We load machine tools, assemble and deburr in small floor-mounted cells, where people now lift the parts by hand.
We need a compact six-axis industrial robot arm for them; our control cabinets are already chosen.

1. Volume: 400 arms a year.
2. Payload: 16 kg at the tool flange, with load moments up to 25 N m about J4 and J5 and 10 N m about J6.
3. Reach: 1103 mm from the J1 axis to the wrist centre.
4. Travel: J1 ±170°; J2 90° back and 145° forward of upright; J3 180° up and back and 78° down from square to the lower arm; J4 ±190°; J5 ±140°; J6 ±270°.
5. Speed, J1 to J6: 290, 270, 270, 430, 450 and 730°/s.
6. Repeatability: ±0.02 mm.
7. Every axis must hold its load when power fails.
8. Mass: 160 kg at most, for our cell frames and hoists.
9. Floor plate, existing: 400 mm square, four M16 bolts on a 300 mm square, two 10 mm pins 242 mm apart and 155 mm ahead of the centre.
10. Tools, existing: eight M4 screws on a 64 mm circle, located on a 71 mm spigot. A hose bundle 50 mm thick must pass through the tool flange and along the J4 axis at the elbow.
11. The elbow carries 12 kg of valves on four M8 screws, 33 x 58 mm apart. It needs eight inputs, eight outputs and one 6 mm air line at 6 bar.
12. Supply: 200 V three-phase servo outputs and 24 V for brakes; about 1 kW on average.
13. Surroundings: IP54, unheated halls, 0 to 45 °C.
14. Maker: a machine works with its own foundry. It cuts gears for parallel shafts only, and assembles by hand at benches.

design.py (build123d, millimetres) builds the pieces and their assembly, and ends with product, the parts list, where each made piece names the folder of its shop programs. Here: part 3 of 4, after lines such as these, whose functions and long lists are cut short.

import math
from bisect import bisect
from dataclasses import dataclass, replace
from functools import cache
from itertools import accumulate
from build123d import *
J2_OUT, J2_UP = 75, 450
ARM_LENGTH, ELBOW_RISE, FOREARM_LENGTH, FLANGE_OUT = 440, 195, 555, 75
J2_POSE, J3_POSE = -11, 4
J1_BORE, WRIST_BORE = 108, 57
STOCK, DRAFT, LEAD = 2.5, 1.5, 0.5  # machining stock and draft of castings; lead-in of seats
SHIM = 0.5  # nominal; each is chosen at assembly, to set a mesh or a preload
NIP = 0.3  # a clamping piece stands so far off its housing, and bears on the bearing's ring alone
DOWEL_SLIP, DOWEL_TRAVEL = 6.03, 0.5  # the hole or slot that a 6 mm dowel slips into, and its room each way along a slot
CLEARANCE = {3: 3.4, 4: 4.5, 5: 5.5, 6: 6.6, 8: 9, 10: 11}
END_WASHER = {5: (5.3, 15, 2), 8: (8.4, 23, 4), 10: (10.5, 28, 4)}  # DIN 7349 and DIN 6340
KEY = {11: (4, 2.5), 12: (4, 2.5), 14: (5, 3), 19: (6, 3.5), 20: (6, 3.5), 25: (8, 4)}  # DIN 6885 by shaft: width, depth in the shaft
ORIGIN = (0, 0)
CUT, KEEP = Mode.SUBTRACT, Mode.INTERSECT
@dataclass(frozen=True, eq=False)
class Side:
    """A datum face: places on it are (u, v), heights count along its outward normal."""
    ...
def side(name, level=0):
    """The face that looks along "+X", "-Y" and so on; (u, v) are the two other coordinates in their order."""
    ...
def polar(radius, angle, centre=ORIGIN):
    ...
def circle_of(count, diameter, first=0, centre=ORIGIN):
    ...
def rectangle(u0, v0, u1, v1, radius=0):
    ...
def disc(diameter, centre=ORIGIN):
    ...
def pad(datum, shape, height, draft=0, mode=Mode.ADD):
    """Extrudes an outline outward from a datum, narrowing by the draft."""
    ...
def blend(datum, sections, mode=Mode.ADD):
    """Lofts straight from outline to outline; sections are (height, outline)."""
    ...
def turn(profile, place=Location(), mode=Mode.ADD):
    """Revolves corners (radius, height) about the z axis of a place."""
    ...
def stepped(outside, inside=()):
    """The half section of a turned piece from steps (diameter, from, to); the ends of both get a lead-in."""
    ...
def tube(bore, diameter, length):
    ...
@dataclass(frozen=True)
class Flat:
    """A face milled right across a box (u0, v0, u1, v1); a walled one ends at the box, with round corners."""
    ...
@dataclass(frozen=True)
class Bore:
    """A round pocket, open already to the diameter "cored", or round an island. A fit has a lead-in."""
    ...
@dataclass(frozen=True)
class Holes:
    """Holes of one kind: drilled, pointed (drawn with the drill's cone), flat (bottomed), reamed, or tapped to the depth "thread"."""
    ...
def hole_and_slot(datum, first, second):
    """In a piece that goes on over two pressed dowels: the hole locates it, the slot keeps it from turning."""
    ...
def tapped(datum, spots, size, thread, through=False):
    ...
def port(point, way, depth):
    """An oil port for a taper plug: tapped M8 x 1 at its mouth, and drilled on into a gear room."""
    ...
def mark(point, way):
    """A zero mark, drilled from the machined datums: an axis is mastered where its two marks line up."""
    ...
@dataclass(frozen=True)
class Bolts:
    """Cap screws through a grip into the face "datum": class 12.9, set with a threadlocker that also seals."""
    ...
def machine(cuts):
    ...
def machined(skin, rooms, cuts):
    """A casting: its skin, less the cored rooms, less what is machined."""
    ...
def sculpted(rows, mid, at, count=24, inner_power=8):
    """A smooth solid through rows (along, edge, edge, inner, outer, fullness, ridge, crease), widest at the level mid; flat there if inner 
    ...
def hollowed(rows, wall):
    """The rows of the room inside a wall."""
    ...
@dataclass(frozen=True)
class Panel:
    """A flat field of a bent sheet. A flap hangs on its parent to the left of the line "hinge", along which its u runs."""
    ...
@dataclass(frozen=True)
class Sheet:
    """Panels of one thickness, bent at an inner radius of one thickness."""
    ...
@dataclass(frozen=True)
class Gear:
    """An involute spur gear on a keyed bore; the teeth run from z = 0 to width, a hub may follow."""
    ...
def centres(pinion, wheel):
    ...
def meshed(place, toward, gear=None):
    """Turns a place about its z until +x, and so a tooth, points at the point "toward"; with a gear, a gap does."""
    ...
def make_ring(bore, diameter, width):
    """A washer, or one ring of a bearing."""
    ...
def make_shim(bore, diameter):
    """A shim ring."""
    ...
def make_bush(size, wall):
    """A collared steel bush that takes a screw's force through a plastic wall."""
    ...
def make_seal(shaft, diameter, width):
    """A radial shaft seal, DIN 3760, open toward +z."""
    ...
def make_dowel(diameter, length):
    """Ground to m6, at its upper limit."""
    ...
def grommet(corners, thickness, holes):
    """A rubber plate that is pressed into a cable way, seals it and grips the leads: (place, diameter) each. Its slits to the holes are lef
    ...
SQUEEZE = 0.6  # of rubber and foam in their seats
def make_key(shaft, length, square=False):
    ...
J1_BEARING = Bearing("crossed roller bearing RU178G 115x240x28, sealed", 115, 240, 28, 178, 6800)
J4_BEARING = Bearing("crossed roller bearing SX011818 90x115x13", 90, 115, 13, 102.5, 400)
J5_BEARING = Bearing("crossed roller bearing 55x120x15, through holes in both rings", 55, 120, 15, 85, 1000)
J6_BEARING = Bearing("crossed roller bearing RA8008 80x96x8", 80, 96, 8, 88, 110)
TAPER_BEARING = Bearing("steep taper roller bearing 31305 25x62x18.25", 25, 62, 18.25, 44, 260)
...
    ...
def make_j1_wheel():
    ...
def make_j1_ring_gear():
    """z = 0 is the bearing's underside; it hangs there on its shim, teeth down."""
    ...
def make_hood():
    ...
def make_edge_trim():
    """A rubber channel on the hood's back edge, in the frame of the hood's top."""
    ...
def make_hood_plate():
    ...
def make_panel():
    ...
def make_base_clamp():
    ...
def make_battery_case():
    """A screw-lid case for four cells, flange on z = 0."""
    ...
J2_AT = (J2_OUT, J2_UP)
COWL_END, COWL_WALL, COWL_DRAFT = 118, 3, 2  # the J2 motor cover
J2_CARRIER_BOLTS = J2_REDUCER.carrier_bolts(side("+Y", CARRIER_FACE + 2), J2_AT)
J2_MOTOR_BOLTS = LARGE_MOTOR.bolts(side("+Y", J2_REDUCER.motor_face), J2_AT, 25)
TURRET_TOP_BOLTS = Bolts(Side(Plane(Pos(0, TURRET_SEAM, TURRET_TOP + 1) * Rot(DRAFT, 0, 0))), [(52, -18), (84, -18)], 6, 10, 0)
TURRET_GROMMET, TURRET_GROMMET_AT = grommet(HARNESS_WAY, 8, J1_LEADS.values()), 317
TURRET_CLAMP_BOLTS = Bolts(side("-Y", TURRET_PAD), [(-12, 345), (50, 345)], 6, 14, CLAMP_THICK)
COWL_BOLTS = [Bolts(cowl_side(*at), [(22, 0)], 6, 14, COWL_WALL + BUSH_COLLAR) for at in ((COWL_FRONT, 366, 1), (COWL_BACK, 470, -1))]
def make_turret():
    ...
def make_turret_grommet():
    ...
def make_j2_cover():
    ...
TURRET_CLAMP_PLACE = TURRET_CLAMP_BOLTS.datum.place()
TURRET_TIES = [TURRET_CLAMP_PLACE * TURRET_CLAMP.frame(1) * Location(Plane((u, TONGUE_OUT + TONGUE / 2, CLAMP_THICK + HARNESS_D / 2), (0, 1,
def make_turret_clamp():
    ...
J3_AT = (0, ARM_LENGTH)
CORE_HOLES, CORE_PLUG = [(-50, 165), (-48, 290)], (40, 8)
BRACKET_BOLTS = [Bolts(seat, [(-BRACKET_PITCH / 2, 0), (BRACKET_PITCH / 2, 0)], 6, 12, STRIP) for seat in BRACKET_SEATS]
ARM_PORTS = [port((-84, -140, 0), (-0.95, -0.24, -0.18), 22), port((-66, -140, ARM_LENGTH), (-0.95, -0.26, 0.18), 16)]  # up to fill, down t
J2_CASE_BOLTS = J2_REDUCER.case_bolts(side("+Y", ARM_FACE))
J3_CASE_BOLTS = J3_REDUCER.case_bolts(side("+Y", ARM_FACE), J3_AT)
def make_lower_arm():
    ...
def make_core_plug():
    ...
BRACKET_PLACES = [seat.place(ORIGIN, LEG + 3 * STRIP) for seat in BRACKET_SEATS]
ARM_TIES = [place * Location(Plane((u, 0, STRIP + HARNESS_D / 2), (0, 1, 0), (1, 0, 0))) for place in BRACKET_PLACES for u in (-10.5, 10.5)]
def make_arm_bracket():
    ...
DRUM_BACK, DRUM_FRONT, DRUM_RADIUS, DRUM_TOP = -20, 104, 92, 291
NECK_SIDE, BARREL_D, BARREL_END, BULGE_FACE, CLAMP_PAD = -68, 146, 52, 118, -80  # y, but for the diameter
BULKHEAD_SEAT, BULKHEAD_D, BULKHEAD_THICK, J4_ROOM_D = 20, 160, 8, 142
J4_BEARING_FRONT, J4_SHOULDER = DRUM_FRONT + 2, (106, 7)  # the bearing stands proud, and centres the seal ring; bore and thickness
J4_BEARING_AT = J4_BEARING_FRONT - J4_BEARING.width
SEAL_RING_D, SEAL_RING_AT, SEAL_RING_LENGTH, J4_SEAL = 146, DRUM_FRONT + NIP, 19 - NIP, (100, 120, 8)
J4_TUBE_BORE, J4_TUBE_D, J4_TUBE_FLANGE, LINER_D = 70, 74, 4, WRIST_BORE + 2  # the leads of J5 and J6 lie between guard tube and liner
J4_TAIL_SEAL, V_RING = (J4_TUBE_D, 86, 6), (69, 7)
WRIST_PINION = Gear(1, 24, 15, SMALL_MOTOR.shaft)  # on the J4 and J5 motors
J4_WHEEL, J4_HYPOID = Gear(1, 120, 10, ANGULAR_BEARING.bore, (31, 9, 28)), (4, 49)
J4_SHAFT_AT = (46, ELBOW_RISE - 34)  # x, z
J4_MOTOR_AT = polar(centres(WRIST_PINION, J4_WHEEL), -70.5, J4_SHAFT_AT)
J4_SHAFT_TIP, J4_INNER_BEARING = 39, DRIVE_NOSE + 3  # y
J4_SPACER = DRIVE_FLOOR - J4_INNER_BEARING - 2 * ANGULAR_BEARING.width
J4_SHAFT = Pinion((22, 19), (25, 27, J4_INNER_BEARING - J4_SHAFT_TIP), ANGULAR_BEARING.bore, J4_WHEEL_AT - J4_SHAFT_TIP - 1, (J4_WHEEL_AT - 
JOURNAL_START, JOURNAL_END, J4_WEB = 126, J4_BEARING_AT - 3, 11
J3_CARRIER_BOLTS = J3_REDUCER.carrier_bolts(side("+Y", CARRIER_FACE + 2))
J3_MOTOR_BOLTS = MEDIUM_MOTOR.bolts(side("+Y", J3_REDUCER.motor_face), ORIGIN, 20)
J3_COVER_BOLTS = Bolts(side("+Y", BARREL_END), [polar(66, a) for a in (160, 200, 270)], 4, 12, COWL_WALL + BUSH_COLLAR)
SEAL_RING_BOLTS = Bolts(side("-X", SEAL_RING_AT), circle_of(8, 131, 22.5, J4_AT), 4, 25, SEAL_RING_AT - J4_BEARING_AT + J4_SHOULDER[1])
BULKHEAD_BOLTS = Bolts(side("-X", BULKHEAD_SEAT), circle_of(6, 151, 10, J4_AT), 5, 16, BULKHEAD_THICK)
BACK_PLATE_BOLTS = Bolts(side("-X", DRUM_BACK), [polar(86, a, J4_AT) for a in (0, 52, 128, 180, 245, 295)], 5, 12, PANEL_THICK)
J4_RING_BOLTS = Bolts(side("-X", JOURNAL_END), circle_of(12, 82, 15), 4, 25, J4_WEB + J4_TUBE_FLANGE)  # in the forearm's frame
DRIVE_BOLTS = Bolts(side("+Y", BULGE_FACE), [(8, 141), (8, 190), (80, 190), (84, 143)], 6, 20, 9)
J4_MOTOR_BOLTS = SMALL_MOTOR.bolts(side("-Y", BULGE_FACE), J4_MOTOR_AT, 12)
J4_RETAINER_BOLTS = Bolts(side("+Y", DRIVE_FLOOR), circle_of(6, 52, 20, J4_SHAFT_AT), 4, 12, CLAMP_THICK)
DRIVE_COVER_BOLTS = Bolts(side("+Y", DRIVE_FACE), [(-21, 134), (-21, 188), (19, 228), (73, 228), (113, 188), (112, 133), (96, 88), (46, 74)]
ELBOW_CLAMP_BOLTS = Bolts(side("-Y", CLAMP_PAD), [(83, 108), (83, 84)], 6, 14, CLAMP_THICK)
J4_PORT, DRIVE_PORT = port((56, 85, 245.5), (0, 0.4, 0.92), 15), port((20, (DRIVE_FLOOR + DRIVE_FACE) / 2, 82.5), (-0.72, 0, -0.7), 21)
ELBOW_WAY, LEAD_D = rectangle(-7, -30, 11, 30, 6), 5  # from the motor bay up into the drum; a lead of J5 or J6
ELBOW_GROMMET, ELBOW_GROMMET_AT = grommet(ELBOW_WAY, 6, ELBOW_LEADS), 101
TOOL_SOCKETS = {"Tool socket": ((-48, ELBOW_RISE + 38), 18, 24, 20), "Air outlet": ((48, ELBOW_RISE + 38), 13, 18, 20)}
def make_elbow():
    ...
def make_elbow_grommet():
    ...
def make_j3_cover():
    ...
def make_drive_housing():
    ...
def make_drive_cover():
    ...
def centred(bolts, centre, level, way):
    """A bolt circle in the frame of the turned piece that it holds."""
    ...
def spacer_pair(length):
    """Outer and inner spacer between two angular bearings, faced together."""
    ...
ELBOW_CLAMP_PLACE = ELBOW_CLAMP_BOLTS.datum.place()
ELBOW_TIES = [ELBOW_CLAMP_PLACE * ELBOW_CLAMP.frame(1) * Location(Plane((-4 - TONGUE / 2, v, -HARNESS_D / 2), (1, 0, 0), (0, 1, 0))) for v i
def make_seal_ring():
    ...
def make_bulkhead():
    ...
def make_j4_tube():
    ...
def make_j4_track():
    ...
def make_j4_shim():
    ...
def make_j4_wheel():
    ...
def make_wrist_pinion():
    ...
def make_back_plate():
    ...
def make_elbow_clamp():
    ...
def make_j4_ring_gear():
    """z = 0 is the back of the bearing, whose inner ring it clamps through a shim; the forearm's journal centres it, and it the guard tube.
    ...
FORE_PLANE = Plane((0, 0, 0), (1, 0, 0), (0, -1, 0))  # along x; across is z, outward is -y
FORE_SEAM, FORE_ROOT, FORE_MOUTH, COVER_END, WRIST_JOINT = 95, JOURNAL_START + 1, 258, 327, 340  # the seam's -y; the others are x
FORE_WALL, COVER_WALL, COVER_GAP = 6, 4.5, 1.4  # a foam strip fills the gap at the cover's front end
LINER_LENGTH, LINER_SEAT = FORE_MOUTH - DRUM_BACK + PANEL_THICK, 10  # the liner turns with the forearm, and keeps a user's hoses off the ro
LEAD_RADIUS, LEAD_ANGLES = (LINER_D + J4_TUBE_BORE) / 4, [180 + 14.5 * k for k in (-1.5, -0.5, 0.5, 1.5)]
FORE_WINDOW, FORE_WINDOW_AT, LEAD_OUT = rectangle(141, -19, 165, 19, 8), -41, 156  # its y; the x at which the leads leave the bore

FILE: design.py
FORE_POCKET_ROOT, FORE_POCKET = [(-45, -62), (-30, -59, 20), (4, -44, 4), (-45, -20)], [(-45, -80), (-30, -78, 20), (14, -44, 4), (-45, -20)]  # it cores out the corner under the bore, and rises with the skin toward the root
FORE_GROMMET = grommet(FORE_WINDOW, 6, [((LEAD_OUT, polar(LEAD_RADIUS, angle)[1]), LEAD_D) for angle in LEAD_ANGLES])
# x, bottom, top, inner, outer (both as -y), fullness, ridge, crease
FORE_ROWS = [
    (134, -66, 55, 40, 100, 2.4, -8, 0), (146, -86, 59, 37, 117, 2.4, -10, 0), (162, -96, 60, 35, 133, 2.6, -10, 0), (185, -97, 60, 35, 136, 2.8, -10, 0), (255, -97, 60, 35, 136, 2.9, -10, 0),
    (278, -95, 60, 35, 136, 3, -10, 0), (304, -82, 60, 35, 136, 3.2, -8, 0), (326, -69, 60, 35, 136, 3.4, -4, 0), (WRIST_JOINT + STOCK, -67, 60, 35, 136, 3.4, -3.5, 0)]
WRIST_WHEEL = Gear(1, 30, 10, 12, (24, 19, 23))  # of J5
J6_PINION, J6_WHEEL = Gear(1, 28, 15, SMALL_MOTOR.shaft), Gear(1, 26, 10, WRIST_WHEEL.bore, (22, 19, 21.5))  # on the same centres; the J6 motor also turns with J5
J5_HYPOID, J6_HYPOID, J6_BEVELS = (1, 48), (2, 36), (20, 35)  # teeth
WRIST_SHAFTS_AT = [(-99, 26), (-104, -24)]  # y, z of the J5 and J6 pinion shafts
WRIST_MOTORS_AT = [polar(centres(WRIST_PINION, WRIST_WHEEL), a, at) for a, at in zip((-19, -46), WRIST_SHAFTS_AT)]
MOTOR_PLATE_AT, MOTOR_PLATE_THICK, MOTOR_PLATE_DOWELS = 288, 10, [(-52, -14), (-108, 2)]
GEAR_WALL = MOTOR_PLATE_AT + MOTOR_PLATE_THICK
WRIST_MOTOR_BOLTS = [SMALL_MOTOR.bolts(side("-X", MOTOR_PLATE_AT), at, 12) for at in WRIST_MOTORS_AT]
WRIST_REAR_BOLTS = Bolts(side("-X", WRIST_JOINT), [(-120, 8), (-120, -3)], 6, 65, WRIST_JOINT - MOTOR_PLATE_AT)
WRIST_FRONT_BOLTS = Bolts(side("+X", WRIST_JOINT), [(-46, 38), (-46, -2)], 6, 40, 28)
MOTOR_PLATE_BOLTS = Bolts(side("+X", GEAR_WALL), [(-48, -42)], 6, 80, WRIST_JOINT + WRIST_FRONT_BOLTS.grip - GEAR_WALL)
WRIST_DOWELS = [(-70, 50), (-62, -56)]
FORE_COVER_BOLTS = Bolts(side("-Y", -FORE_SEAM), [(148, 52), (210, 54), (316, 54.5), (316, -66), (268, -88), (162, -87)], 4, 20, 11)
FORE_COVER_NOTCHES = [90] * 3 + [-90] * 3  # the counterbores open to the edge
MOTOR_PLATE_PLAN = [(-42.5, -74, 4), (-42.5, 47, 4), (-112, 47, 10), (-127, 20, 14), (-127, -34, 20), (-115, -74, 8)]


@cache
def fore_body():
    return sculpted(FORE_ROWS, FORE_SEAM, FORE_PLANE, 16)


def draft_joint(way):
    """Leaves draft on the stock of the wrist's joint face, which looks along +x (1) or -x."""
    pad(side("+Z", -100), [(WRIST_JOINT + way * x, y - FORE_SEAM) for x, y in ((STOCK - 0.1, 0), (1, 70), (9, 70), (9, -70), (1, -70))], 200, mode=CUT)


@cache
def forearm_skin():
    root = [(-72, -62, 10), (-30, -58, 30), (50, -36, 46), (50, 50, 48), (-72, 55, 10)]
    full = [(-72, -93, 10), (-30, -88, 30), (50, -28, 46), (50, 50, 48), (-72, 58, 10)]
    with BuildPart() as forearm:
        add(fore_body())
        pad(side("-Y", -FORE_SEAM - STOCK), rectangle(100, -120, COVER_END, 90), 60, mode=CUT)
        pad(side("-Y", -FORE_SEAM), rectangle(GEAR_WALL, -120, COVER_END, 90), 5, mode=CUT)
        pad(side("+X", GEAR_WALL - STOCK), [(-80, -60), (-80, 48.5), (-116, 48.5, 10), (-128, 20, 20), (-128, -36, 20), (-112, -60, 8)], COVER_END - GEAR_WALL + STOCK + 1)  # the wall round the gears
        blend(side("+X", FORE_ROOT), [(0, root), (36, full), (FORE_MOUTH - FORE_ROOT, full)])
        pad(side("+X", JOURNAL_END - STOCK), disc(J4_SEAL[0] + 2), FORE_ROOT - JOURNAL_END + 5)
        draft_joint(1)
    return forearm.part


@cache
def forearm_rooms():
    """The motor bay, and the bore with the window for the motors' leads."""
    with BuildPart() as bay:
        pad(side("-Y", -35 - FORE_WALL), [(140, -68, 12), (166, -84, 8), (272, -84, 30), (GEAR_WALL + 1, -76), (GEAR_WALL + 1, -64), (GEAR_WALL - STOCK, -64), (GEAR_WALL - STOCK, 37), (GEAR_WALL + 1, 37), (GEAR_WALL + 1, 49), (140, 47, 8)], 57)
        blend(side("+X"), [(140, FORE_POCKET_ROOT), (166, FORE_POCKET), (FORE_MOUTH - 8, FORE_POCKET)])
        pad(side("+X", 100), disc(86, (3, 0)), 170, mode=CUT)
        pad(side("-Y", -30), rectangle(130, -25, 169, 25, 10), FORE_GROMMET.thickness - FORE_WINDOW_AT - 30, mode=CUT)  # collar of the window
        for spot in FORE_COVER_BOLTS.spots:
            pad(side("-Y", -78), disc(12, spot), 40, mode=CUT)
    with BuildPart() as bore:
        pad(side("+X", JOURNAL_END - 10), disc(LINER_D - 2 * STOCK), FORE_MOUTH - JOURNAL_END + 20)
        pad(side("+X", JOURNAL_END - 10), disc(J4_TUBE_BORE - 2 * STOCK), 90)
        pad(side("+X", FORE_ROOT + 10), disc(74, (4, 0)), FORE_MOUTH - LINER_SEAT - FORE_ROOT - 10)
        pad(side("-Y", -10), FORE_WINDOW, 40)
    return bay.part, bore.part


FOREARM_CUTS = [
    Bore(side("-X", JOURNAL_END), ORIGIN, 114, 0, 62),
    Bore(side("-X", JOURNAL_END), ORIGIN, 142, JOURNAL_START - JOURNAL_END, island=J4_BEARING.bore, fit=True),
    Bore(side("-X", JOURNAL_END), ORIGIN, J4_TUBE_BORE, LEAD_OUT - JOURNAL_END, J4_TUBE_BORE - 2 * STOCK, over=1),
    J4_RING_BOLTS.tapped(),
    Flat(side("-Y", -FORE_SEAM), (120, -110, GEAR_WALL, 75), 40, walled=True),
    Flat(side("-Y", -35 - FORE_WALL - 0.5), (GEAR_WALL - 24, -75, GEAR_WALL, 48), 54, walled=True),
    FORE_COVER_BOLTS.tapped(),
    Flat(side("+X", WRIST_JOINT), (-140, -70, -32, 63)),
    *(Bore(side("+X", WRIST_JOINT), at, 33, WRIST_JOINT - GEAR_WALL - 5, over=1) for at in WRIST_SHAFTS_AT),
    *(Bore(side("+X", WRIST_JOINT), at, 32, WRIST_JOINT - GEAR_WALL + 1, over=1) for at in WRIST_MOTORS_AT),
    Bore(side("+X", FORE_MOUTH), ORIGIN, LINER_D + 0.1, LINER_SEAT + 1, LINER_D - 2 * STOCK, over=1, fit=True),
    Holes(side("+X", WRIST_JOINT), WRIST_REAR_BOLTS.spots + MOTOR_PLATE_BOLTS.spots, CLEARANCE[6], WRIST_JOINT - GEAR_WALL),
    WRIST_FRONT_BOLTS.tapped(),
    Holes(side("+X", WRIST_JOINT), WRIST_DOWELS, 6, 10, "reamed"),
    Holes(side("+X", WRIST_JOINT), MOTOR_PLATE_DOWELS, DOWEL_SLIP, WRIST_JOINT - GEAR_WALL, "reamed"),
    mark((131, 0, 52.2), (0, 0, 1)),
]


def make_forearm():
    return machined(forearm_skin(), forearm_rooms(), FOREARM_CUTS)


def make_forearm_grommet():
    return FORE_GROMMET.folded()


def make_liner():
    return turned(tube(WRIST_BORE, LINER_D, LINER_LENGTH))


def make_v_ring():
    """Stretched over the liner; its lip, at z = 0, wipes the back plate."""
    (diameter, length), bore = V_RING, LINER_D / 2 - SQUEEZE
    with BuildPart() as ring:
        turn([(bore, 2.5), (diameter / 2 - 0.8, -0.2), (diameter / 2, 0.4), (bore + 2, 3), (diameter / 2 - 1, 3.5), (diameter / 2 - 2, length), (bore, length)])
    return ring.part


@cache
def forearm_cover_skin():
    with BuildPart() as cover:
        add(fore_body())
        pad(side("-Y", STOCK - FORE_SEAM), rectangle(100, -120, COVER_END - COVER_GAP, 90), 60, mode=KEEP)
    return cover.part


@cache
def forearm_cover_rooms():
    rows = [(151, -78, 52, 60, 112, 2.4, -10, 0), (164, -90, 55, 60, 128, 2.6, -10, 0), *hollowed(FORE_ROWS[3:], COVER_WALL)]
    with BuildPart() as room:
        add(sculpted(rows, FORE_SEAM, FORE_PLANE, 14))
        pad(side("-Y", 10 - FORE_SEAM), rectangle(100, -120, COVER_END + 10, 90), 60, mode=KEEP)
        for way, spot in zip(FORE_COVER_NOTCHES, FORE_COVER_BOLTS.spots):
            pad(side("-Y", -80), disc(17, polar(3, way, spot)), 60, mode=CUT)
    return (room.part,)


FOREARM_COVER_CUTS = [Flat(side("+Y", -FORE_SEAM), (130, -100, 330, 63)), *FORE_COVER_BOLTS.notched(28, FORE_COVER_NOTCHES)]


@cache
def make_forearm_cover():
    return machined(forearm_cover_skin(), forearm_cover_rooms(), FOREARM_COVER_CUTS)


def make_cover_strip():
    """Stuck on the cover's front end, and drawn as thick as it is sold."""
    with BuildPart() as strip:
        extrude(make_forearm_cover().faces().filter_by(Plane.YZ).sort_by(Axis.X)[-1], COVER_GAP + SQUEEZE, dir=(1, 0, 0))
    return strip.part


MOTOR_PLATE = Sheet(MOTOR_PLATE_THICK, [Panel(MOTOR_PLATE_PLAN, ((WRIST_MOTORS_AT, 32),))])  # two dowels set the pinions' mesh
MOTOR_PLATE_CUTS = [
    *(Bore(side("-Z"), at, SMALL_MOTOR.pilot, 3.5, 26, over=1, fit=True) for at in WRIST_MOTORS_AT),
    *(bolts.local(0, "-Z").tapped() for bolts in WRIST_MOTOR_BOLTS),
    Holes(side("-Z"), WRIST_REAR_BOLTS.spots, CLEARANCE[6], MOTOR_PLATE_THICK),
    MOTOR_PLATE_BOLTS.local(0, "-Z").tapped(MOTOR_PLATE_THICK),
    Holes(side("-Z"), MOTOR_PLATE_DOWELS, 6, MOTOR_PLATE_THICK, "reamed"),
]


def make_motor_plate():
    return machined(MOTOR_PLATE.folded(), (), MOTOR_PLATE_CUTS)


def make_j5_wheel():
    return WRIST_WHEEL.cut()


def make_j6_pinion():
    return J6_PINION.cut()


def make_j6_wheel():
    return J6_WHEEL.cut()


# ================================================================ Wrist, J5
J5_AT = (FOREARM_LENGTH, 0)
CHEEK_FACE, J5_BEARING_AT = -53, -62  # y
J5_RING_AT = J5_BEARING_AT - J5_BEARING.width
WRIST_ROWS = [
    (WRIST_JOINT - STOCK, -67, 60, 35, 136, 3.4, -3.5, 0), (372, -66, 60, 36, 136, 3.4, -3, 0), (398, -64, 58, 46, 135.5, 3.3, -3, 0), (425, -61, 56, 54, 135.5, 3.2, -2.5, 0), (450, -62, 58, 53.5, 139, 3.1, -2, 0),
    (480, -69, 66, 51, 148, 3.2, -1.5, 0), (515, -76, 74, 50.5, 151, 4, -1, 0), (552, -77, 76, 50.5, 146, 5, 0, 0), (586, -70, 70, 50.5, 137, 6, 0, 0), (605, -54, 54, 51, 132, 6, 0, 0),
    (618, -33, 33, 56, 127, 5, 0, 0), (624, -15, 15, 68, 122, 4, 0, 0), (625.5, -5, 5, 78, 116, 3, 0, 0)]
LID_TILT, LID_HEIGHT = 13, 12  # the wrist cover's seat leans in toward the front
LID_SEAT = Side(Plane((FOREARM_LENGTH, -121, 0), (math.cos(math.radians(LID_TILT)), math.sin(math.radians(LID_TILT)), 0), (math.sin(math.radians(LID_TILT)), -math.cos(math.radians(LID_TILT)), 0)))
LID_BOLTS = Bolts(LID_SEAT, [(-81, -5), (37, 60), (37, -60)], 4, 10, 3)
J5_ROOM_D, J5_SEAL, NOSE_BEARING_AT = 129, (80, 92, 7), 474
J5_OUTER_BOLTS = Bolts(side("-Y", J5_BEARING_AT), circle_of(8, 105, 22.5, J5_AT), 5, 18, 9.5)
J5_INNER_BOLTS = Bolts(side("-Y", J5_BEARING_AT), circle_of(8, 65, 22.5), 5, 30, J5_BEARING.width + 5.5)  # in the head's frame
TAIL_BEARING_AT, JOINT_WALL = WRIST_JOINT + SHIM, 28  # the forearm clamps the bearings' outer rings through shims
TAIL_BEARING_END = TAIL_BEARING_AT + THRUST_END_BEARING.width
WRIST_WHEEL_AT = TAIL_BEARING_AT - WRIST_WHEEL.length
WRIST_SHAFT_ENDS = ((17, 514, 492), (15, 534, 508))  # diameter of the head, x of its tip and of the start of the journal
WRIST_SHAFTS = [Pinion((head, 17), (NOSE_BEARING.bore, tip - start, tip - NOSE_BEARING_AT + 2), WRIST_WHEEL.bore, tip - WRIST_WHEEL_AT - 1, (tip - WRIST_WHEEL_AT - 10, 14), 5, shim=0,
                       steps=((22, tip - TAIL_BEARING_END - SHIM), (THRUST_END_BEARING.bore, tip - TAIL_BEARING_AT - 1))) for head, tip, start in WRIST_SHAFT_ENDS]
J5_RING = (50, 63, J5_RING_AT - WRIST_SHAFTS_AT[0][0] - WRIST_SHAFTS[0].mounting)
WRIST_PORTS = [port((452, -53.4, z), (0, 1, 0), 12) for z in (28, -32)]  # with the forearm level: to fill up to, and to drain


@cache
def wrist_body():
    return sculpted(WRIST_ROWS, FORE_SEAM, FORE_PLANE, 26)


@cache
def wrist_skin():
    with BuildPart() as wrist:
        add(wrist_body())
        pad(LID_SEAT.up(STOCK), rectangle(-140, -100, 100, 100), 60, mode=CUT)
        for half in (side("+Y", -FORE_SEAM), side("-Y", -FORE_SEAM)):  # the pad for the J5 zero mark
            pad(half, rectangle(615, -12, 628, 12, 2), 9, 3)
        draft_joint(-1)
    return wrist.part


@cache
def wrist_rooms():
    """The gear room in the cheek, the hollow of the neck, and the notches for the front screws."""
    with BuildPart() as room:
        turn([(0, 40), (J5_SEAL[1] / 2 - STOCK, 40), (J5_SEAL[1] / 2 - STOCK, STOCK - J5_BEARING_AT), (J5_BEARING.diameter / 2 - STOCK, STOCK - J5_BEARING_AT), (J5_BEARING.diameter / 2 - STOCK, -J5_RING_AT - 2), (J5_ROOM_D / 2, -J5_RING_AT - 2), (J5_ROOM_D / 2, 155), (0, 155)], side("-Y").place(J5_AT))
        neck = [(-126, -28, 14), (-112, -54, 12), (-62, -52, 8), (-62, 47, 8), (-108, 49, 12), (-126, 24, 14)]
        pad(side("+X", WRIST_JOINT + JOINT_WALL), neck, NOSE_BEARING_AT - 8 - WRIST_JOINT - JOINT_WALL)
        pad(side("+X", WRIST_JOINT - 10), rectangle(-77, -46, -58, 10, 9), JOINT_WALL + 13)  # the oil's way to both spur pairs
        pad(side("+X", NOSE_BEARING_AT - 14), rectangle(-86, -22, -66, 14, 9), 34)
        pad(side("+X", NOSE_BEARING_AT - 14), rectangle(-90, -18, -76, 14, 6), 42)
        for at in WRIST_SHAFTS_AT:
            pad(side("+X", NOSE_BEARING_AT - 14), disc(20, at), 35)
            pad(side("+X", NOSE_BEARING_AT + NOSE_BEARING.width + 0.5), disc(27, at), 20)
    with BuildPart() as notches:
        for y, z in WRIST_FRONT_BOLTS.spots + MOTOR_PLATE_BOLTS.spots:
            pad(side("+X", WRIST_JOINT + WRIST_FRONT_BOLTS.grip), rectangle(y - 6, z - 6, -30, z + 6, 5.5), 62)
    return room.part, notches.part


WRIST_CUTS = [
    Flat(side("-X", WRIST_JOINT), (-140, -70, -32, 63)),
    Holes(side("-X", WRIST_JOINT), WRIST_SHAFTS_AT, NOSE_BEARING.diameter - 0.04, NOSE_BEARING_AT + NOSE_BEARING.width + 1 - WRIST_JOINT, "reamed"),  # R7, for drawn cups in light metal
    *(Bore(side("-X", WRIST_JOINT), at, 32, JOINT_WALL + 1, over=1) for at in WRIST_SHAFTS_AT),
    *(Bore(side("-X", WRIST_JOINT), at, THRUST_END_BEARING.diameter, TAIL_BEARING_END - WRIST_JOINT, 32, over=1, fit=True) for at in WRIST_SHAFTS_AT),
    WRIST_REAR_BOLTS.tapped(),
    *hole_and_slot(side("-X", WRIST_JOINT), *WRIST_DOWELS[::-1]),
    Holes(side("-X", WRIST_JOINT), WRIST_FRONT_BOLTS.spots + MOTOR_PLATE_BOLTS.spots, CLEARANCE[6], WRIST_FRONT_BOLTS.grip),
    Bore(side("+Y", CHEEK_FACE), J5_AT, 190, 0, 84),
    Bore(side("-Y", J5_RING_AT + 2), J5_AT, J5_BEARING.diameter, J5_BEARING.width - 2, 84, over=1, fit=True),
    Bore(side("-Y", J5_BEARING_AT), J5_AT, J5_SEAL[1], CHEEK_FACE - J5_BEARING_AT + STOCK + 1, 84, over=1, fit=True),
    J5_OUTER_BOLTS.tapped_from_behind(CHEEK_FACE - J5_BEARING_AT),
    *WRIST_PORTS,
    mark((627.8, -FORE_SEAM + 4, 0), (1, 0, 0)),
]
LID_SEAT_CUTS = [Flat(LID_SEAT, (-110, -85, 85, 85)), LID_BOLTS.tapped()]


def make_wrist():
    return machined(wrist_skin(), wrist_rooms(), WRIST_CUTS + LID_SEAT_CUTS)


@cache
def wrist_cover_skin():
    """In its own frame, on its seat."""
    crown = [(-52, -22, 8), (42, -62, 8), (90, -30, 8), (90, 30, 8), (42, 62, 8), (-52, 22, 8)]
    skirt = [(-112, -60, 8), (30, -116, 8), (120, -50, 8), (120, 50, 8), (30, 116, 8), (-112, 60, 8)]
    with BuildPart() as cover:
        add(LID_SEAT.place().inverse() * wrist_body())
        blend(side("+Z"), [(-STOCK, skirt), (LID_HEIGHT, crown)], KEEP)
        pad(side("+Z", -STOCK), rectangle(-98, -90, 90, 90), 20, 5, KEEP)
    return cover.part


@cache
def wrist_cover_rooms():
    with BuildPart() as room:
        turn([(0, -8), (60, -8), (58, 0.5), (44, 3), (20, LID_HEIGHT - 5), (0, LID_HEIGHT - 5)], Pos(4, 0))
    return (room.part,)


WRIST_COVER_CUTS = [Flat(side("-Z"), (-110, -82, 82, 82)), *LID_BOLTS.local().notched(LID_HEIGHT - 2, (180, 60, -60))]


def make_wrist_cover():
    return machined(wrist_cover_skin(), wrist_cover_rooms(), WRIST_COVER_CUTS)


# ================================================================ Head and J6 (from the wrist centre)
HEAD_BACK, HEAD_FACE, NOSE_FACE, HEAD_HALF, HEAD_CORNER = 8, 55, 67, 51, 30
HEAD_PLAN = [(k * y, k * z, 14) for k in (1, -1) for y, z in ((HEAD_HALF, -HEAD_CORNER - 3), (HEAD_HALF, HEAD_CORNER + 3), (HEAD_CORNER + 3, HEAD_HALF), (-HEAD_CORNER - 3, HEAD_HALF))]
HEAD_ROOM_D, J6_TUBE_D, J6_TAIL_SEAL, J6_SEAL = 92, 62, (62, 70, 5), (74, 84, 5)

HEAD_ROOM_FLOOR, J6_BEARING_AT = 17, HEAD_FACE - 3  # the bearing centres the nose plate on the head
J5_TRACK = (74, 10)  # bore and length of the ring that the J5 seal runs on
HEAD_END, FLANGE_SHOULDER = HEAD_FACE - NIP, J6_BEARING_AT + NIP
NOSE_BOLTS = Bolts(side("+X", HEAD_END), [polar(53, 45 + 90 * k + a) for k in range(4) for a in (-16, 0, 16)], 3, 16, 8.5 + NIP)
BEVEL_BOLTS = Bolts(side("-X", FLANGE_SHOULDER), circle_of(8, 71, 22.5), 3, 20, 14 + NIP)
FLANGE_SPIGOT = 71
CROSS_TIP, CROSS_BEARING_AT, SLEEVE_FLANGE = -38.5, -49, 58
SLEEVE_END = J5_RING_AT - 3
CROSS_SPACER = CROSS_BEARING_AT - SLEEVE_END - 2 * ANGULAR_BEARING.width
J6_RING = (32, 44, SLEEVE_END - WRIST_SHAFTS_AT[1][0] - WRIST_SHAFTS[1].mounting)
CROSS_SHAFT = Pinion((50, 7.5), (25, 7.5, CROSS_TIP - CROSS_BEARING_AT), ANGULAR_BEARING.bore, CROSS_TIP - SLEEVE_END + J6_RING[2] - 3, (CROSS_TIP - SLEEVE_END + 6.5, 12), 8, cone=42.5, square_key=True)
SLEEVE_LENGTH = CROSS_BEARING_AT + 2 - SLEEVE_END
SLEEVE_PROFILE = stepped([(J5_BEARING.bore - 0.02, 0, SLEEVE_LENGTH - 3 + SHIM), (SLEEVE_FLANGE, SLEEVE_LENGTH - 3 + SHIM, SLEEVE_LENGTH)], [(32, 0, 2), (ANGULAR_BEARING.diameter, 2, SLEEVE_LENGTH)])
CROSS_SPACER_PROFILE, CROSS_INNER_SPACER_PROFILE = spacer_pair(CROSS_SPACER)
J5_TRACK_PROFILE = stepped([(J5_SEAL[0], 0, J5_TRACK[1])], [(J5_TRACK[0] - 0.08, 0, J5_TRACK[1])])
J5_SHIM = ring_shim(J5_BEARING.bore, 82, J5_INNER_BOLTS)
HEAD_PLUGS = [(side(way, z), [(26, -22)]) for way, z in (("+Z", 60), ("-Z", -60))]


@cache
def head_skin():
    with BuildPart() as head:
        plan = [*HEAD_PLAN[:1], (HEAD_HALF + 0.6, 0, 0), *HEAD_PLAN[1:5], (-HEAD_HALF - 0.6, 0, 0), *HEAD_PLAN[5:]]
        blend(side("+X", HEAD_BACK), [(0, [(0.86 * y, 0.86 * z, r) for y, z, r in plan]), (12, plan), (HEAD_END - HEAD_BACK + STOCK, plan)])
        for top, (at,) in HEAD_PLUGS:
            pad(top.up(-20), disc(28, at), 20, 10)
        turn([(0, 29), (36, 29, 3), (48, 42, 4), (48, 50), (J5_SEAL[0] / 2 + STOCK, 50), (J5_SEAL[0] / 2 + STOCK, STOCK - J5_BEARING_AT), (0, STOCK - J5_BEARING_AT)], side("-Y").place())
        blend(side("-Y", -29), [(0, [(0, -34), (30, -46), (30, 46), (0, 34)]), (14, [(0, -47), (30, -50), (30, 50), (0, 47)]), (20.5, [(0, -47), (30, -49), (30, 49), (0, 47)])])
    return head.part


@cache
def head_rooms():
    with BuildPart() as room:
        turn([(0, -60), (WRIST_BORE / 2, -60), (WRIST_BORE / 2 + 1, HEAD_ROOM_FLOOR + STOCK), (HEAD_ROOM_D / 2 - STOCK, HEAD_ROOM_FLOOR + STOCK), (HEAD_ROOM_D / 2 - STOCK, HEAD_FACE + 10), (0, HEAD_FACE + 10)], side("+X").place())
        pad(side("-Y", CROSS_TIP - 1), disc(J5_BEARING.bore - 2 * STOCK), 35)
    return (room.part,)


HEAD_CUTS = [
    Bore(side("+X", HEAD_END), ORIGIN, 128, 0, 84),
    Bore(side("+X", HEAD_END), ORIGIN, HEAD_ROOM_D, HEAD_END - HEAD_ROOM_FLOOR, 56, over=1),
    Bore(side("+X", HEAD_END), ORIGIN, J6_BEARING.diameter, HEAD_END - J6_BEARING_AT, HEAD_ROOM_D, over=1, fit=True),
    Bore(side("+X", HEAD_ROOM_FLOOR), ORIGIN, J6_TUBE_D + 2, HEAD_ROOM_FLOOR - HEAD_BACK + 1, 56, over=1),
    Bore(side("+X", HEAD_ROOM_FLOOR), ORIGIN, J6_TAIL_SEAL[1], J6_TAIL_SEAL[2] + 1, J6_TUBE_D, over=1, fit=True),
    NOSE_BOLTS.tapped(),
    Bore(side("-Y", J5_BEARING_AT), ORIGIN, 96, 0, 48),
    Bore(side("-Y", J5_BEARING_AT), ORIGIN, 124, -J5_BEARING_AT - HEAD_HALF - 0.5, island=J5_TRACK[0], fit=True),
    Bore(side("-Y", J5_BEARING_AT), ORIGIN, J5_BEARING.bore, CROSS_TIP + 1 - J5_BEARING_AT, over=1, fit=True),
    J5_INNER_BOLTS.tapped(),
    *(tapped(*plug, 6, 22, through=True) for plug in HEAD_PLUGS),
]


def make_head():
    return machined(head_skin(), head_rooms(), HEAD_CUTS)


NOSE_THICK, FLANGE_TAIL, BEARING_FRONT = NOSE_FACE - HEAD_FACE, HEAD_BACK + 1, J6_BEARING_AT + J6_BEARING.width
NOSE_PLATE = Sheet(NOSE_THICK, [Panel(HEAD_PLAN, (([ORIGIN], 80),))])
NOSE_CUTS = [
    Bore(side("+Z", NOSE_THICK), ORIGIN, J6_SEAL[1], J6_SEAL[2] + 1, 80, over=1, fit=True),
    Bore(side("-Z"), ORIGIN, 90, NOSE_THICK - J6_SEAL[2], 80, over=1),
    Bore(side("-Z"), ORIGIN, J6_BEARING.diameter, BEARING_FRONT - HEAD_FACE, 90, over=1, fit=True),
    *NOSE_BOLTS.local(-NIP).passed(NOSE_THICK + NIP - NOSE_BOLTS.grip),
    mark((-HEAD_HALF, 0, NOSE_THICK - 3.5), (-1, 0, 0)),  # of J5
    mark((46.5, 0, NOSE_THICK), (0, 0, 1)),  # of J6, against a reamed hole of the flange
]
FLANGE_LANDS = [(J6_TUBE_D, FLANGE_TAIL, FLANGE_SHOULDER), (J6_BEARING.bore, FLANGE_SHOULDER, BEARING_FRONT), (J6_SEAL[0], BEARING_FRONT + 1.5, FLANGE_OUT - 5)]  # ground, and hardened under the seals
FLANGE_PROFILE = stepped([*FLANGE_LANDS[:2], (84, BEARING_FRONT, BEARING_FRONT + 1.5), FLANGE_LANDS[2], (FLANGE_SPIGOT, FLANGE_OUT - 5, FLANGE_OUT)], [(WRIST_BORE, FLANGE_TAIL, FLANGE_OUT)])
FLANGE_CUTS = [tapped(side("+Z", FLANGE_OUT), circle_of(8, 64, 22.5), 4, 7), Holes(side("+Z", FLANGE_OUT), circle_of(8, 64), 3, 6, "reamed"), BEVEL_BOLTS.local(FLANGE_SHOULDER, "-Z").tapped()]


def make_nose_plate():
    return machined(NOSE_PLATE.folded(), (), NOSE_CUTS)


def make_flange():
    return turned(FLANGE_PROFILE, FLANGE_CUTS)


def make_sleeve():
    return turned(SLEEVE_PROFILE)


def make_cross_spacer():
    return turned(CROSS_SPACER_PROFILE)


def make_cross_inner_spacer():
    return turned(CROSS_INNER_SPACER_PROFILE)


def make_j5_track():
    return turned(J5_TRACK_PROFILE)


def make_j5_shim():
    return J5_SHIM.folded()


def make_j5_ring_gear():
    """z = 0 is the face of the bearing's inner ring, on which its shim lies; the sleeve's flange centres it."""
    inner, outer, height = J5_RING
    bolts = replace(J5_INNER_BOLTS.local(), grip=J5_INNER_BOLTS.grip - J5_BEARING.width)
    with BuildPart() as ring:
        turn([(16, 3), (SLEEVE_FLANGE / 2, 3), (SLEEVE_FLANGE / 2, SHIM), (41, SHIM), (41, 1), (outer, 1), (outer, height), (inner, height), (inner - 2, bolts.grip), (16, bolts.grip)])
        face_teeth(J5_HYPOID[1], inner, outer, height, 3)
        machine(bolts.passed())
    return ring.part


def make_j6_ring_gear():
    """Keyed on the cross shaft; z = 0 is the face of the outer of its bearings, on which its shim lies."""
    inner, outer, height = J6_RING
    bore, (width, sunk) = CROSS_SHAFT.shank, KEY[CROSS_SHAFT.shank]
    with BuildPart() as ring:
        turn([(bore / 2, SHIM), (13.8, SHIM), (15.5, 1.5), (15.5, 3.5), (22, 3.5), (22, 8.5), (outer, 8.5), (outer, height), (inner, height), (inner - 2, height - 2), (bore / 2, height - 2)])
        face_teeth(J6_HYPOID[1], inner, outer, height, 3)
        pad(side("+Z"), rectangle(0, -width / 2, bore / 2 + width - sunk + 0.3, width / 2), height, mode=CUT)
    return ring.part


def make_bevel_wheel():
    """In the head's frame, turned so that z is the J6 axis; its teeth are drawn as their cone."""
    with BuildPart() as wheel:
        turn([(J6_TUBE_D / 2, J6_BEARING_AT), (43, J6_BEARING_AT), (43, 42), (45.5, 40), (45.5, 26), (39, 22.2), (39, FLANGE_SHOULDER - BEVEL_BOLTS.grip), (J6_TUBE_D / 2, FLANGE_SHOULDER - BEVEL_BOLTS.grip)])
        machine(BEVEL_BOLTS.local(FLANGE_SHOULDER, "-Z").passed())
    return wheel.part


# ================================================================ Where everything stands
STILL = Location()
ARM = Pos(J2_OUT, 0, J2_UP) * Rot(0, J2_POSE, 0)
ELBOW = ARM * Pos(0, 0, ARM_LENGTH) * Rot(0, J3_POSE, 0)
FOREARM = ELBOW * Pos(0, 0, ELBOW_RISE)
HEAD = FOREARM * Pos(FOREARM_LENGTH, 0, 0)
FLIP = Rot(180, 0, 0)


def on(name, level=0, centre=ORIGIN):
    return side(name, level).place(centre)


def along(height):
    return Pos(0, 0, height)


MOTORS = {  # axis: motor, its place
    "J1": (LARGE_MOTOR, on("-Y", CASE_BACK, J1_MOTOR_AT) * Rot(0, 0, 90)),
    "J2": (LARGE_MOTOR, on("-Y", J2_REDUCER.motor_face, J2_AT) * Rot(0, 0, 90)),
    "J3": (MEDIUM_MOTOR, ELBOW * on("-Y", J3_REDUCER.motor_face) * Rot(0, 0, -90)),
    "J4": (SMALL_MOTOR, ELBOW * on("+Y", BULGE_FACE, J4_MOTOR_AT)),
    "J5": (SMALL_MOTOR, FOREARM * on("+X", MOTOR_PLATE_AT, WRIST_MOTORS_AT[0])),
    "J6": (SMALL_MOTOR, FOREARM * on("+X", MOTOR_PLATE_AT, WRIST_MOTORS_AT[1]))}
SHAFT_AXES = {  # axis: pinion shaft, its wheel, its tip
    "J1": (J1_SHAFT, J1_WHEEL, on("-Y", J1_SHAFT_TIP, J1_SHAFT_AT)),
    "J4": (J4_SHAFT, J4_WHEEL, ELBOW * on("+Y", J4_SHAFT_TIP, J4_SHAFT_AT)),
    **{axis: (shaft, wheel, FOREARM * on("-X", tip, at)) for axis, shaft, wheel, (_, tip, _), at in zip(("J5", "J6"), WRIST_SHAFTS, (WRIST_WHEEL, J6_WHEEL), WRIST_SHAFT_ENDS, WRIST_SHAFTS_AT)}}
SHAFT = {axis: meshed(tip, MOTORS[axis][1].position, wheel) for axis, (_, wheel, tip) in SHAFT_AXES.items()}
SHAFT_END = {axis: SHAFT[axis] * along(shaft.length + 1) for axis, (shaft, *_) in SHAFT_AXES.items()}
ROTOR = {axis: meshed(place, SHAFT[axis].position) if axis in SHAFT else place for axis, (_, place) in MOTORS.items()}
CROSS = HEAD * on("-Y", CROSS_TIP)
CROSS_END = CROSS * along(CROSS_SHAFT.length + 1)
J2_SEAT, J3_SEAT = ARM * on("+Y", ARM_FACE), ARM * on("+Y", ARM_FACE, J3_AT)
PORTS = [(frame * cut.datum.place(ORIGIN, proud), body) for frame, body, cuts, proud in (
    (STILL, "base", J1_PORTS, -1), (ARM, "lower arm", ARM_PORTS, 2.5), (ELBOW, "elbow", (J4_PORT, DRIVE_PORT), -1), (FOREARM, "forearm", WRIST_PORTS, -1)) for cut in cuts]
WRIST_AXES, SMALL_AXES = ("J5", "J6"), ("J4", "J5", "J6")
FASTENED = {  # screws: the frame that they stand in, the body that carries them, their patterns
    "Collar screw": (STILL, "base", [COLLAR_BOLTS]), "Gear case screw": (STILL, "base", [CASE_BOLTS]), "J1 motor screw": (STILL, "base", [J1_MOTOR_BOLTS]),
    "Gear cover screw": (STILL, "base", [GEAR_COVER_BOLTS]), "Bearing cap screw": (STILL, "base", [CAP_BOLTS]), "Panel screw": (STILL, "base", [PANEL_BOLTS]),
    "Battery case screw": (STILL, "base", [BATTERY_BOLTS]), "Base clamp screw": (STILL, "base", [BASE_CLAMP_BOLTS]),
    "Earth screw": (STILL, "base", [EARTH_BOLTS]), "Hood plate screw": (STILL, "base", [HOOD_NEAR_BOLTS]),
    "Hood screw": (STILL, "base", [HOOD_FAR_BOLTS]), "J1 ring gear screw": (STILL, "turret", [J1_RING_BOLTS]),
    "J2 carrier screw": (STILL, "turret", [J2_CARRIER_BOLTS]), "J2 motor screw": (STILL, "turret", [J2_MOTOR_BOLTS]), "J2 cover screw": (STILL, "turret", COWL_BOLTS),
    "Turret pad screw": (STILL, "turret", [TURRET_TOP_BOLTS]), "Turret clamp screw": (STILL, "turret", [TURRET_CLAMP_BOLTS]),
    "J2 case screw": (ARM, "lower arm", [J2_CASE_BOLTS]), "J3 case screw": (ARM, "lower arm", [J3_CASE_BOLTS]), "Bracket screw": (ARM, "lower arm", BRACKET_BOLTS),
    "J3 carrier screw": (ELBOW, "elbow", [J3_CARRIER_BOLTS]), "J3 motor screw": (ELBOW, "elbow", [J3_MOTOR_BOLTS]), "J3 cover screw": (ELBOW, "elbow", [J3_COVER_BOLTS]),
    "Seal ring screw": (ELBOW, "elbow", [SEAL_RING_BOLTS]), "Bulkhead screw": (ELBOW, "elbow", [BULKHEAD_BOLTS]), "Back plate screw": (ELBOW, "elbow", [BACK_PLATE_BOLTS]),
    "J4 housing screw": (ELBOW, "elbow", [DRIVE_BOLTS]), "J4 motor screw": (ELBOW, "elbow", [J4_MOTOR_BOLTS]), "J4 retainer screw": (ELBOW, "elbow", [J4_RETAINER_BOLTS]),
    "J4 cover screw": (ELBOW, "elbow", [DRIVE_COVER_BOLTS]), "Elbow clamp screw": (ELBOW, "elbow", [ELBOW_CLAMP_BOLTS]),
    "J4 ring gear screw": (FOREARM, "forearm", [J4_RING_BOLTS]), "Wrist motor screw": (FOREARM, "forearm", WRIST_MOTOR_BOLTS), "Wrist rear screw": (FOREARM, "forearm", [WRIST_REAR_BOLTS]),
    "Wrist front screw": (FOREARM, "forearm", [WRIST_FRONT_BOLTS]), "Motor plate screw": (FOREARM, "forearm", [MOTOR_PLATE_BOLTS]),
    "Forearm cover screw": (FOREARM, "forearm", [FORE_COVER_BOLTS]), "Wrist cover screw": (FOREARM, "forearm", [LID_BOLTS]),
    "J5 bearing screw": (FOREARM, "forearm", [J5_OUTER_BOLTS]), "J5 ring gear screw": (HEAD, "head", [J5_INNER_BOLTS]), "Nose screw": (HEAD, "head", [NOSE_BOLTS]),
    "Bevel wheel screw": (HEAD, "flange", [BEVEL_BOLTS])}


def screws(name):
    frame, _, patterns = FASTENED[name]
    return [screw for bolts in patterns for screw in bolts.screws(frame)]


def rotor_at(axis, height):
    return ROTOR[axis] * along(MOTORS[axis][0].shoulder + height)


def motor_key(axis):
    motor = MOTORS[axis][0]
    return rotor_at(axis, motor.end / 2) * make_key(motor.shaft, motor.key)


def shaft_key(place, shaft):
    return place * along(shaft.key[0]) * make_key(shaft.shank, shaft.key[1], shaft.square_key)


def socket_place(frame, level, at):
    return frame * on("-X", level - PANEL_THICK, at)


if __name__ == "__main__":
    large, medium, small = ([part() for part in (m.stator, m.rotor, m.brake, m.encoder)] for m in (LARGE_MOTOR, MEDIUM_MOTOR, SMALL_MOTOR))
    wrist_pinion, arm_bracket = make_wrist_pinion(), make_arm_bracket()
    j1_spacer, base_clamp = make_j1_spacer(), make_base_clamp()
    washer = {size: make_ring(*sizes) for size, sizes in END_WASHER.items()}
    taper_places = [SHAFT["J1"] * along(J1_SHAFT_TIP - y) for y in (J1_INNER_BEARING, J1_OUTER_BEARING)]
    angular_places = [*(SHAFT["J4"] * along(J4_SHAFT.collar[2] + k * (J4_SPACER + ANGULAR_BEARING.width)) for k in (0, 1)), *(CROSS * along(CROSS_SHAFT.collar[2] + k * (CROSS_SPACER + ANGULAR_BEARING.width)) for k in (0, 1))]
    nose_places = [FOREARM * on("+X", NOSE_BEARING_AT, at) for at in WRIST_SHAFTS_AT]
    thrust_places = [FOREARM * on("+X", TAIL_BEARING_AT, at) for at in WRIST_SHAFTS_AT]
    j1_seat, j4_seat, j5_seat, j6_seat = on("+Z", BASE_TOP), FOREARM * on("+X", J4_BEARING_AT), HEAD * on("-Y", J5_BEARING_AT), HEAD * on("+X", J6_BEARING_AT)
    collar_holes, j5_holes = COLLAR_BOLTS.local().passed(J1_BEARING.width - COLLAR_BOLTS.grip), centred(J5_OUTER_BOLTS, J5_AT, 0, "+Z").passed(J5_BEARING.width - J5_OUTER_BOLTS.grip)
    sockets = {name: (socket_place(frame, level, at), neck, flange, length) for frame, level, table in ((STILL, BASE_BACK, PANEL_SOCKETS), (ELBOW, DRUM_BACK, TOOL_SOCKETS)) for name, (at, neck, flange, length) in table.items()}
    socket = {name: place * make_socket(*sizes) for name, (place, *sizes) in sockets.items()}
    nut = {name: place * along(-PANEL_THICK - 5) * make_socket_nut(neck, flange) for name, (place, neck, flange, _) in sockets.items()}

    assembly = Compound(children=[
        STILL * make_base(),  # Base-1
        on("+Z", TUBE_SEAT) * make_j1_tube(),  # J1 guard tube-1
        STILL * make_gear_case(),  # J1 gear case-1
        STILL * make_gear_cover(),  # J1 gear cover-1
        on("-Y", COVER_FACE, J1_SHAFT_AT) * make_bearing_cap(),  # J1 bearing cap-1
        OIL_PLUG[0].place(*OIL_PLUG[1]) * make_plug(10),  # Oil plug-1

        HOOD_PLACE * make_hood(),  # J1 motor hood-1
        HOOD_PLACE * HOOD.frame(1) * make_edge_trim(),  # Edge trim-1
        HOOD_PLATE_PLACE * make_hood_plate(),  # Hood plate-1
        on("+X", BASE_BACK - PANEL_THICK) * make_panel(),  # Connector panel-1
        socket_place(STILL, BASE_BACK, BATTERY_AT) * make_battery_case(),  # Battery case-1
        *[place * base_clamp for place in BASE_CLAMP_PLACES],  # Base clamp
        *[place * make_port_plug() for place, _ in PORTS],  # Port plug
        socket["Power socket"],  # Power socket-1
        socket["Signal socket"],  # Signal socket-1
        socket["Air coupling"],  # Air coupling-1
        socket["Tool socket"],  # Tool socket-1
        socket["Air outlet"],  # Air outlet-1
        nut["Power socket"],  # Power socket nut-1
        nut["Signal socket"],  # Signal socket nut-1
        nut["Air coupling"],  # Air coupling nut-1
        nut["Tool socket"],  # Tool socket nut-1
        nut["Air outlet"],  # Air outlet nut-1
        EARTH_BOLTS.datum.place(*EARTH_BOLTS.spots) * make_ring(6.4, 12, EARTH_BOLTS.grip),  # Earth washer-1
        *[on("-Y", CASE_FACE + 8, at) * make_dowel(6, 16) for at in GEAR_COVER_DOWELS],  # Dowel
        *[FOREARM * on("+X", WRIST_JOINT - 8, at) * make_dowel(6, 16) for at in WRIST_DOWELS],  # Dowel
        *[FOREARM * on("+X", MOTOR_PLATE_AT + 1, at) * make_dowel(6, 16) for at in MOTOR_PLATE_DOWELS],  # Dowel
        on("+Z", HUB_TOP - 12, *TURRET_DOWEL) * make_dowel(8, 24),  # Turret dowel-1
        *[MOTORS[axis][1] * large[0] for axis in ("J1", "J2")],  # Large motor stator
        *[ROTOR[axis] * large[1] for axis in ("J1", "J2")],  # Large motor rotor
        *[MOTORS[axis][1] * large[2] for axis in ("J1", "J2")],  # Large motor brake
        *[MOTORS[axis][1] * large[3] for axis in ("J1", "J2")],  # Large motor encoder
        MOTORS["J3"][1] * medium[0],  # Medium motor stator-1
        ROTOR["J3"] * medium[1],  # Medium motor rotor-1
        MOTORS["J3"][1] * medium[2],  # Medium motor brake-1
        MOTORS["J3"][1] * medium[3],  # Medium motor encoder-1
        *[MOTORS[axis][1] * small[0] for axis in SMALL_AXES],  # Small motor stator
        *[ROTOR[axis] * small[1] for axis in SMALL_AXES],  # Small motor rotor
        *[MOTORS[axis][1] * small[2] for axis in SMALL_AXES],  # Small motor brake
        *[MOTORS[axis][1] * small[3] for axis in SMALL_AXES],  # Small motor encoder
        *[motor_key(axis) for axis in ("J1", "J2")],  # Large motor key
        motor_key("J3"),  # Medium motor key-1
        *[motor_key(axis) for axis in SMALL_AXES],  # Small motor key
        rotor_at("J1", 0) * make_j1_pinion(),  # J1 motor pinion-1
        *[rotor_at(axis, 0) * wrist_pinion for axis in SMALL_AXES[:2]],  # Wrist motor pinion
        rotor_at("J6", 0) * make_j6_pinion(),  # J6 motor pinion-1
        SHAFT["J1"] * J1_SHAFT.shaft(),  # J1 hypoid pinion-1
        shaft_key(SHAFT["J1"], J1_SHAFT),  # J1 wheel key-1
        SHAFT["J1"] * along(J1_SHAFT_TIP - J1_WHEEL_AT) * make_j1_wheel(),  # J1 wheel-1
        *[SHAFT["J1"] * along(J1_SHAFT_TIP - y - J1_SPACER) * j1_spacer for y in (J1_WHEEL_AT, J1_OUTER_BEARING)],  # J1 spacer
        *[place * TAPER_BEARING.inner() for place in taper_places],  # Taper bearing cone
        *[place * TAPER_BEARING.outer() for place in taper_places],  # Taper bearing cup
        taper_places[0] * along(-SHIM) * make_shim(TAPER_BEARING.bore, 35),  # J1 pinion shim-1
        taper_places[1] * along(TAPER_BEARING.width) * make_shim(CUP_LIP, TAPER_BEARING.diameter),  # J1 preload shim-1
        SHAFT_END["J1"] * washer[10],  # End washer M10-1
        end_screw(SHAFT_END["J1"], 10, 0),  # End screw M10-1
        *[place * washer[8] for place in (rotor_at("J1", J1_PINION.width), SHAFT_END["J4"], CROSS_END)],  # End washer M8
        *[end_screw(place, 8, 0) for place in (rotor_at("J1", J1_PINION.width), SHAFT_END["J4"], CROSS_END)],  # End screw M8
        *[place * washer[5] for place in (*(rotor_at(axis, WRIST_PINION.width) for axis in SMALL_AXES), SHAFT_END["J5"], SHAFT_END["J6"])],  # End washer M5
        *[end_screw(place, 5, 0) for place in (*(rotor_at(axis, WRIST_PINION.width) for axis in SMALL_AXES), SHAFT_END["J5"], SHAFT_END["J6"])],  # End screw M5
        *[frame * datum.place(at) * make_plug(6) for frame, (datum, (at,)) in ((j1_seat, GREASE_PLUG), *((HEAD, plug) for plug in HEAD_PLUGS))],  # Grease plug
        j1_seat * J1_BEARING.outer([*collar_holes, tapped(*GREASE_PLUG, 6, 12)]),  # J1 bearing outer ring-1
        j1_seat * J1_BEARING.inner([Holes(side("-Z"), J1_RING_BOLTS.spots, CLEARANCE[8], J1_BEARING.width)]),  # J1 bearing inner ring-1
        j1_seat * along(-SHIM) * make_j1_shim(),  # J1 ring gear shim-1
        j1_seat * FLIP * make_j1_ring_gear(),  # J1 hypoid ring gear-1
        on("+Z", COLLAR_TOP) * make_j1_hub(),  # J1 hub-1
        on("-Z", HUB_SEAT) * make_seal(*J1_SEAL),  # J1 seal-1
        on("-Z", BASE_TOP) * make_seal(*J1_OUTER_SEAL),  # J1 outer seal-1
        STILL * make_turret(),  # Turret-1
        on("+Z", TURRET_GROMMET_AT) * make_turret_grommet(),  # Turret grommet-1
        STILL * make_j2_cover(),  # J2 motor cover-1
        *[bolts.datum.place(*bolts.spots) * make_bush(bolts.size, COWL_WALL) for bolts in COWL_BOLTS],  # J2 cover bush
        TURRET_CLAMP_PLACE * make_turret_clamp(),  # Turret clamp-1
        J2_SEAT * J2_REDUCER.case(),  # J2 reducer case-1
        on("+Y", ARM_FACE, J2_AT) * J2_REDUCER.carrier(),  # J2 reducer carrier-1
        ROTOR["J2"] * J2_REDUCER.input_gear(),  # J2 input gear-1
        *J2_REDUCER.end_bolt().screws(ROTOR["J2"]),  # J2 input gear screw
        ARM * make_lower_arm(),  # Lower arm-1
        *[ARM * on("+Y", ARM_FACE, at) * make_core_plug() for at in CORE_HOLES],  # Core plug
        *[ARM * place * arm_bracket for place in BRACKET_PLACES],  # Harness bracket
        *[ARM * place * make_tie(STRIP) for place in ARM_TIES],  # Cable tie
        *[place * make_tie(CLAMP_THICK) for place in (*BASE_TIES, *TURRET_TIES, *(ELBOW * p for p in ELBOW_TIES))],  # Clamp tie
        J3_SEAT * J3_REDUCER.case(),  # J3 reducer case-1
        ELBOW * on("+Y", ARM_FACE) * J3_REDUCER.carrier(),  # J3 reducer carrier-1
        ROTOR["J3"] * J3_REDUCER.input_gear(),  # J3 input gear-1
        *J3_REDUCER.end_bolt().screws(ROTOR["J3"]),  # J3 input gear screw
        ELBOW * make_elbow(),  # Elbow housing-1
        *[ELBOW * J3_CARRIER_BOLTS.datum.place(spot, J3_CARRIER_BOLTS.grip - J3_REDUCER.washer) * make_ring(*CARRIER_WASHER) for spot in J3_CARRIER_BOLTS.spots],  # J3 carrier washer
        ELBOW * on("+Z", ELBOW_GROMMET_AT) * make_elbow_grommet(),  # Elbow grommet-1
        ELBOW * make_j3_cover(),  # J3 motor cover-1
        *[ELBOW * J3_COVER_BOLTS.datum.place(spot) * make_bush(J3_COVER_BOLTS.size, COWL_WALL) for spot in J3_COVER_BOLTS.spots],  # J3 cover bush
        ELBOW * ELBOW_CLAMP_PLACE * make_elbow_clamp(),  # Elbow clamp-1
        ELBOW * on("+X", DRUM_BACK - PANEL_THICK) * make_back_plate(),  # Back plate-1
        FOREARM * on("+X", BULKHEAD_SEAT - BULKHEAD_THICK) * make_bulkhead(),  # J4 bulkhead-1
        FOREARM * on("+X", BULKHEAD_SEAT - J4_TAIL_SEAL[2]) * make_seal(*J4_TAIL_SEAL),  # J4 tail seal-1
        FOREARM * on("+X", SEAL_RING_AT) * make_seal_ring(),  # J4 seal ring-1
        FOREARM * on("-X", SEAL_RING_AT + SEAL_RING_LENGTH) * make_seal(*J4_SEAL),  # J4 seal-1
        j4_seat * J4_BEARING.outer(),  # J4 bearing outer ring-1
        j4_seat * J4_BEARING.inner(),  # J4 bearing inner ring-1
        FOREARM * on("+X", J4_BEARING_FRONT) * make_j4_track(),  # J4 seal track-1
        j4_seat * along(-SHIM) * make_shim(J4_BEARING.bore, 100),  # J4 ring gear shim-1
        FOREARM * on("+X", JOURNAL_END - SHIM) * make_j4_shim(),  # J4 journal shim-1
        j4_seat * FLIP * make_j4_ring_gear(),  # J4 hypoid ring gear-1
        FOREARM * on("-X", JOURNAL_END - J4_WEB) * make_j4_tube(),  # J4 guard tube-1
        FOREARM * on("+X", FORE_MOUTH - LINER_LENGTH) * make_liner(),  # J4 liner-1
        FOREARM * on("+X", DRUM_BACK) * make_v_ring(),  # Liner seal-1
        ELBOW * make_drive_housing(),  # J4 drive housing-1
        ELBOW * make_drive_cover(),  # J4 drive cover-1
        SHAFT["J4"] * J4_SHAFT.shaft(),  # J4 hypoid pinion-1
        shaft_key(SHAFT["J4"], J4_SHAFT),  # J4 wheel key-1
        SHAFT_END["J4"] * FLIP * make_j4_wheel(),  # J4 wheel-1
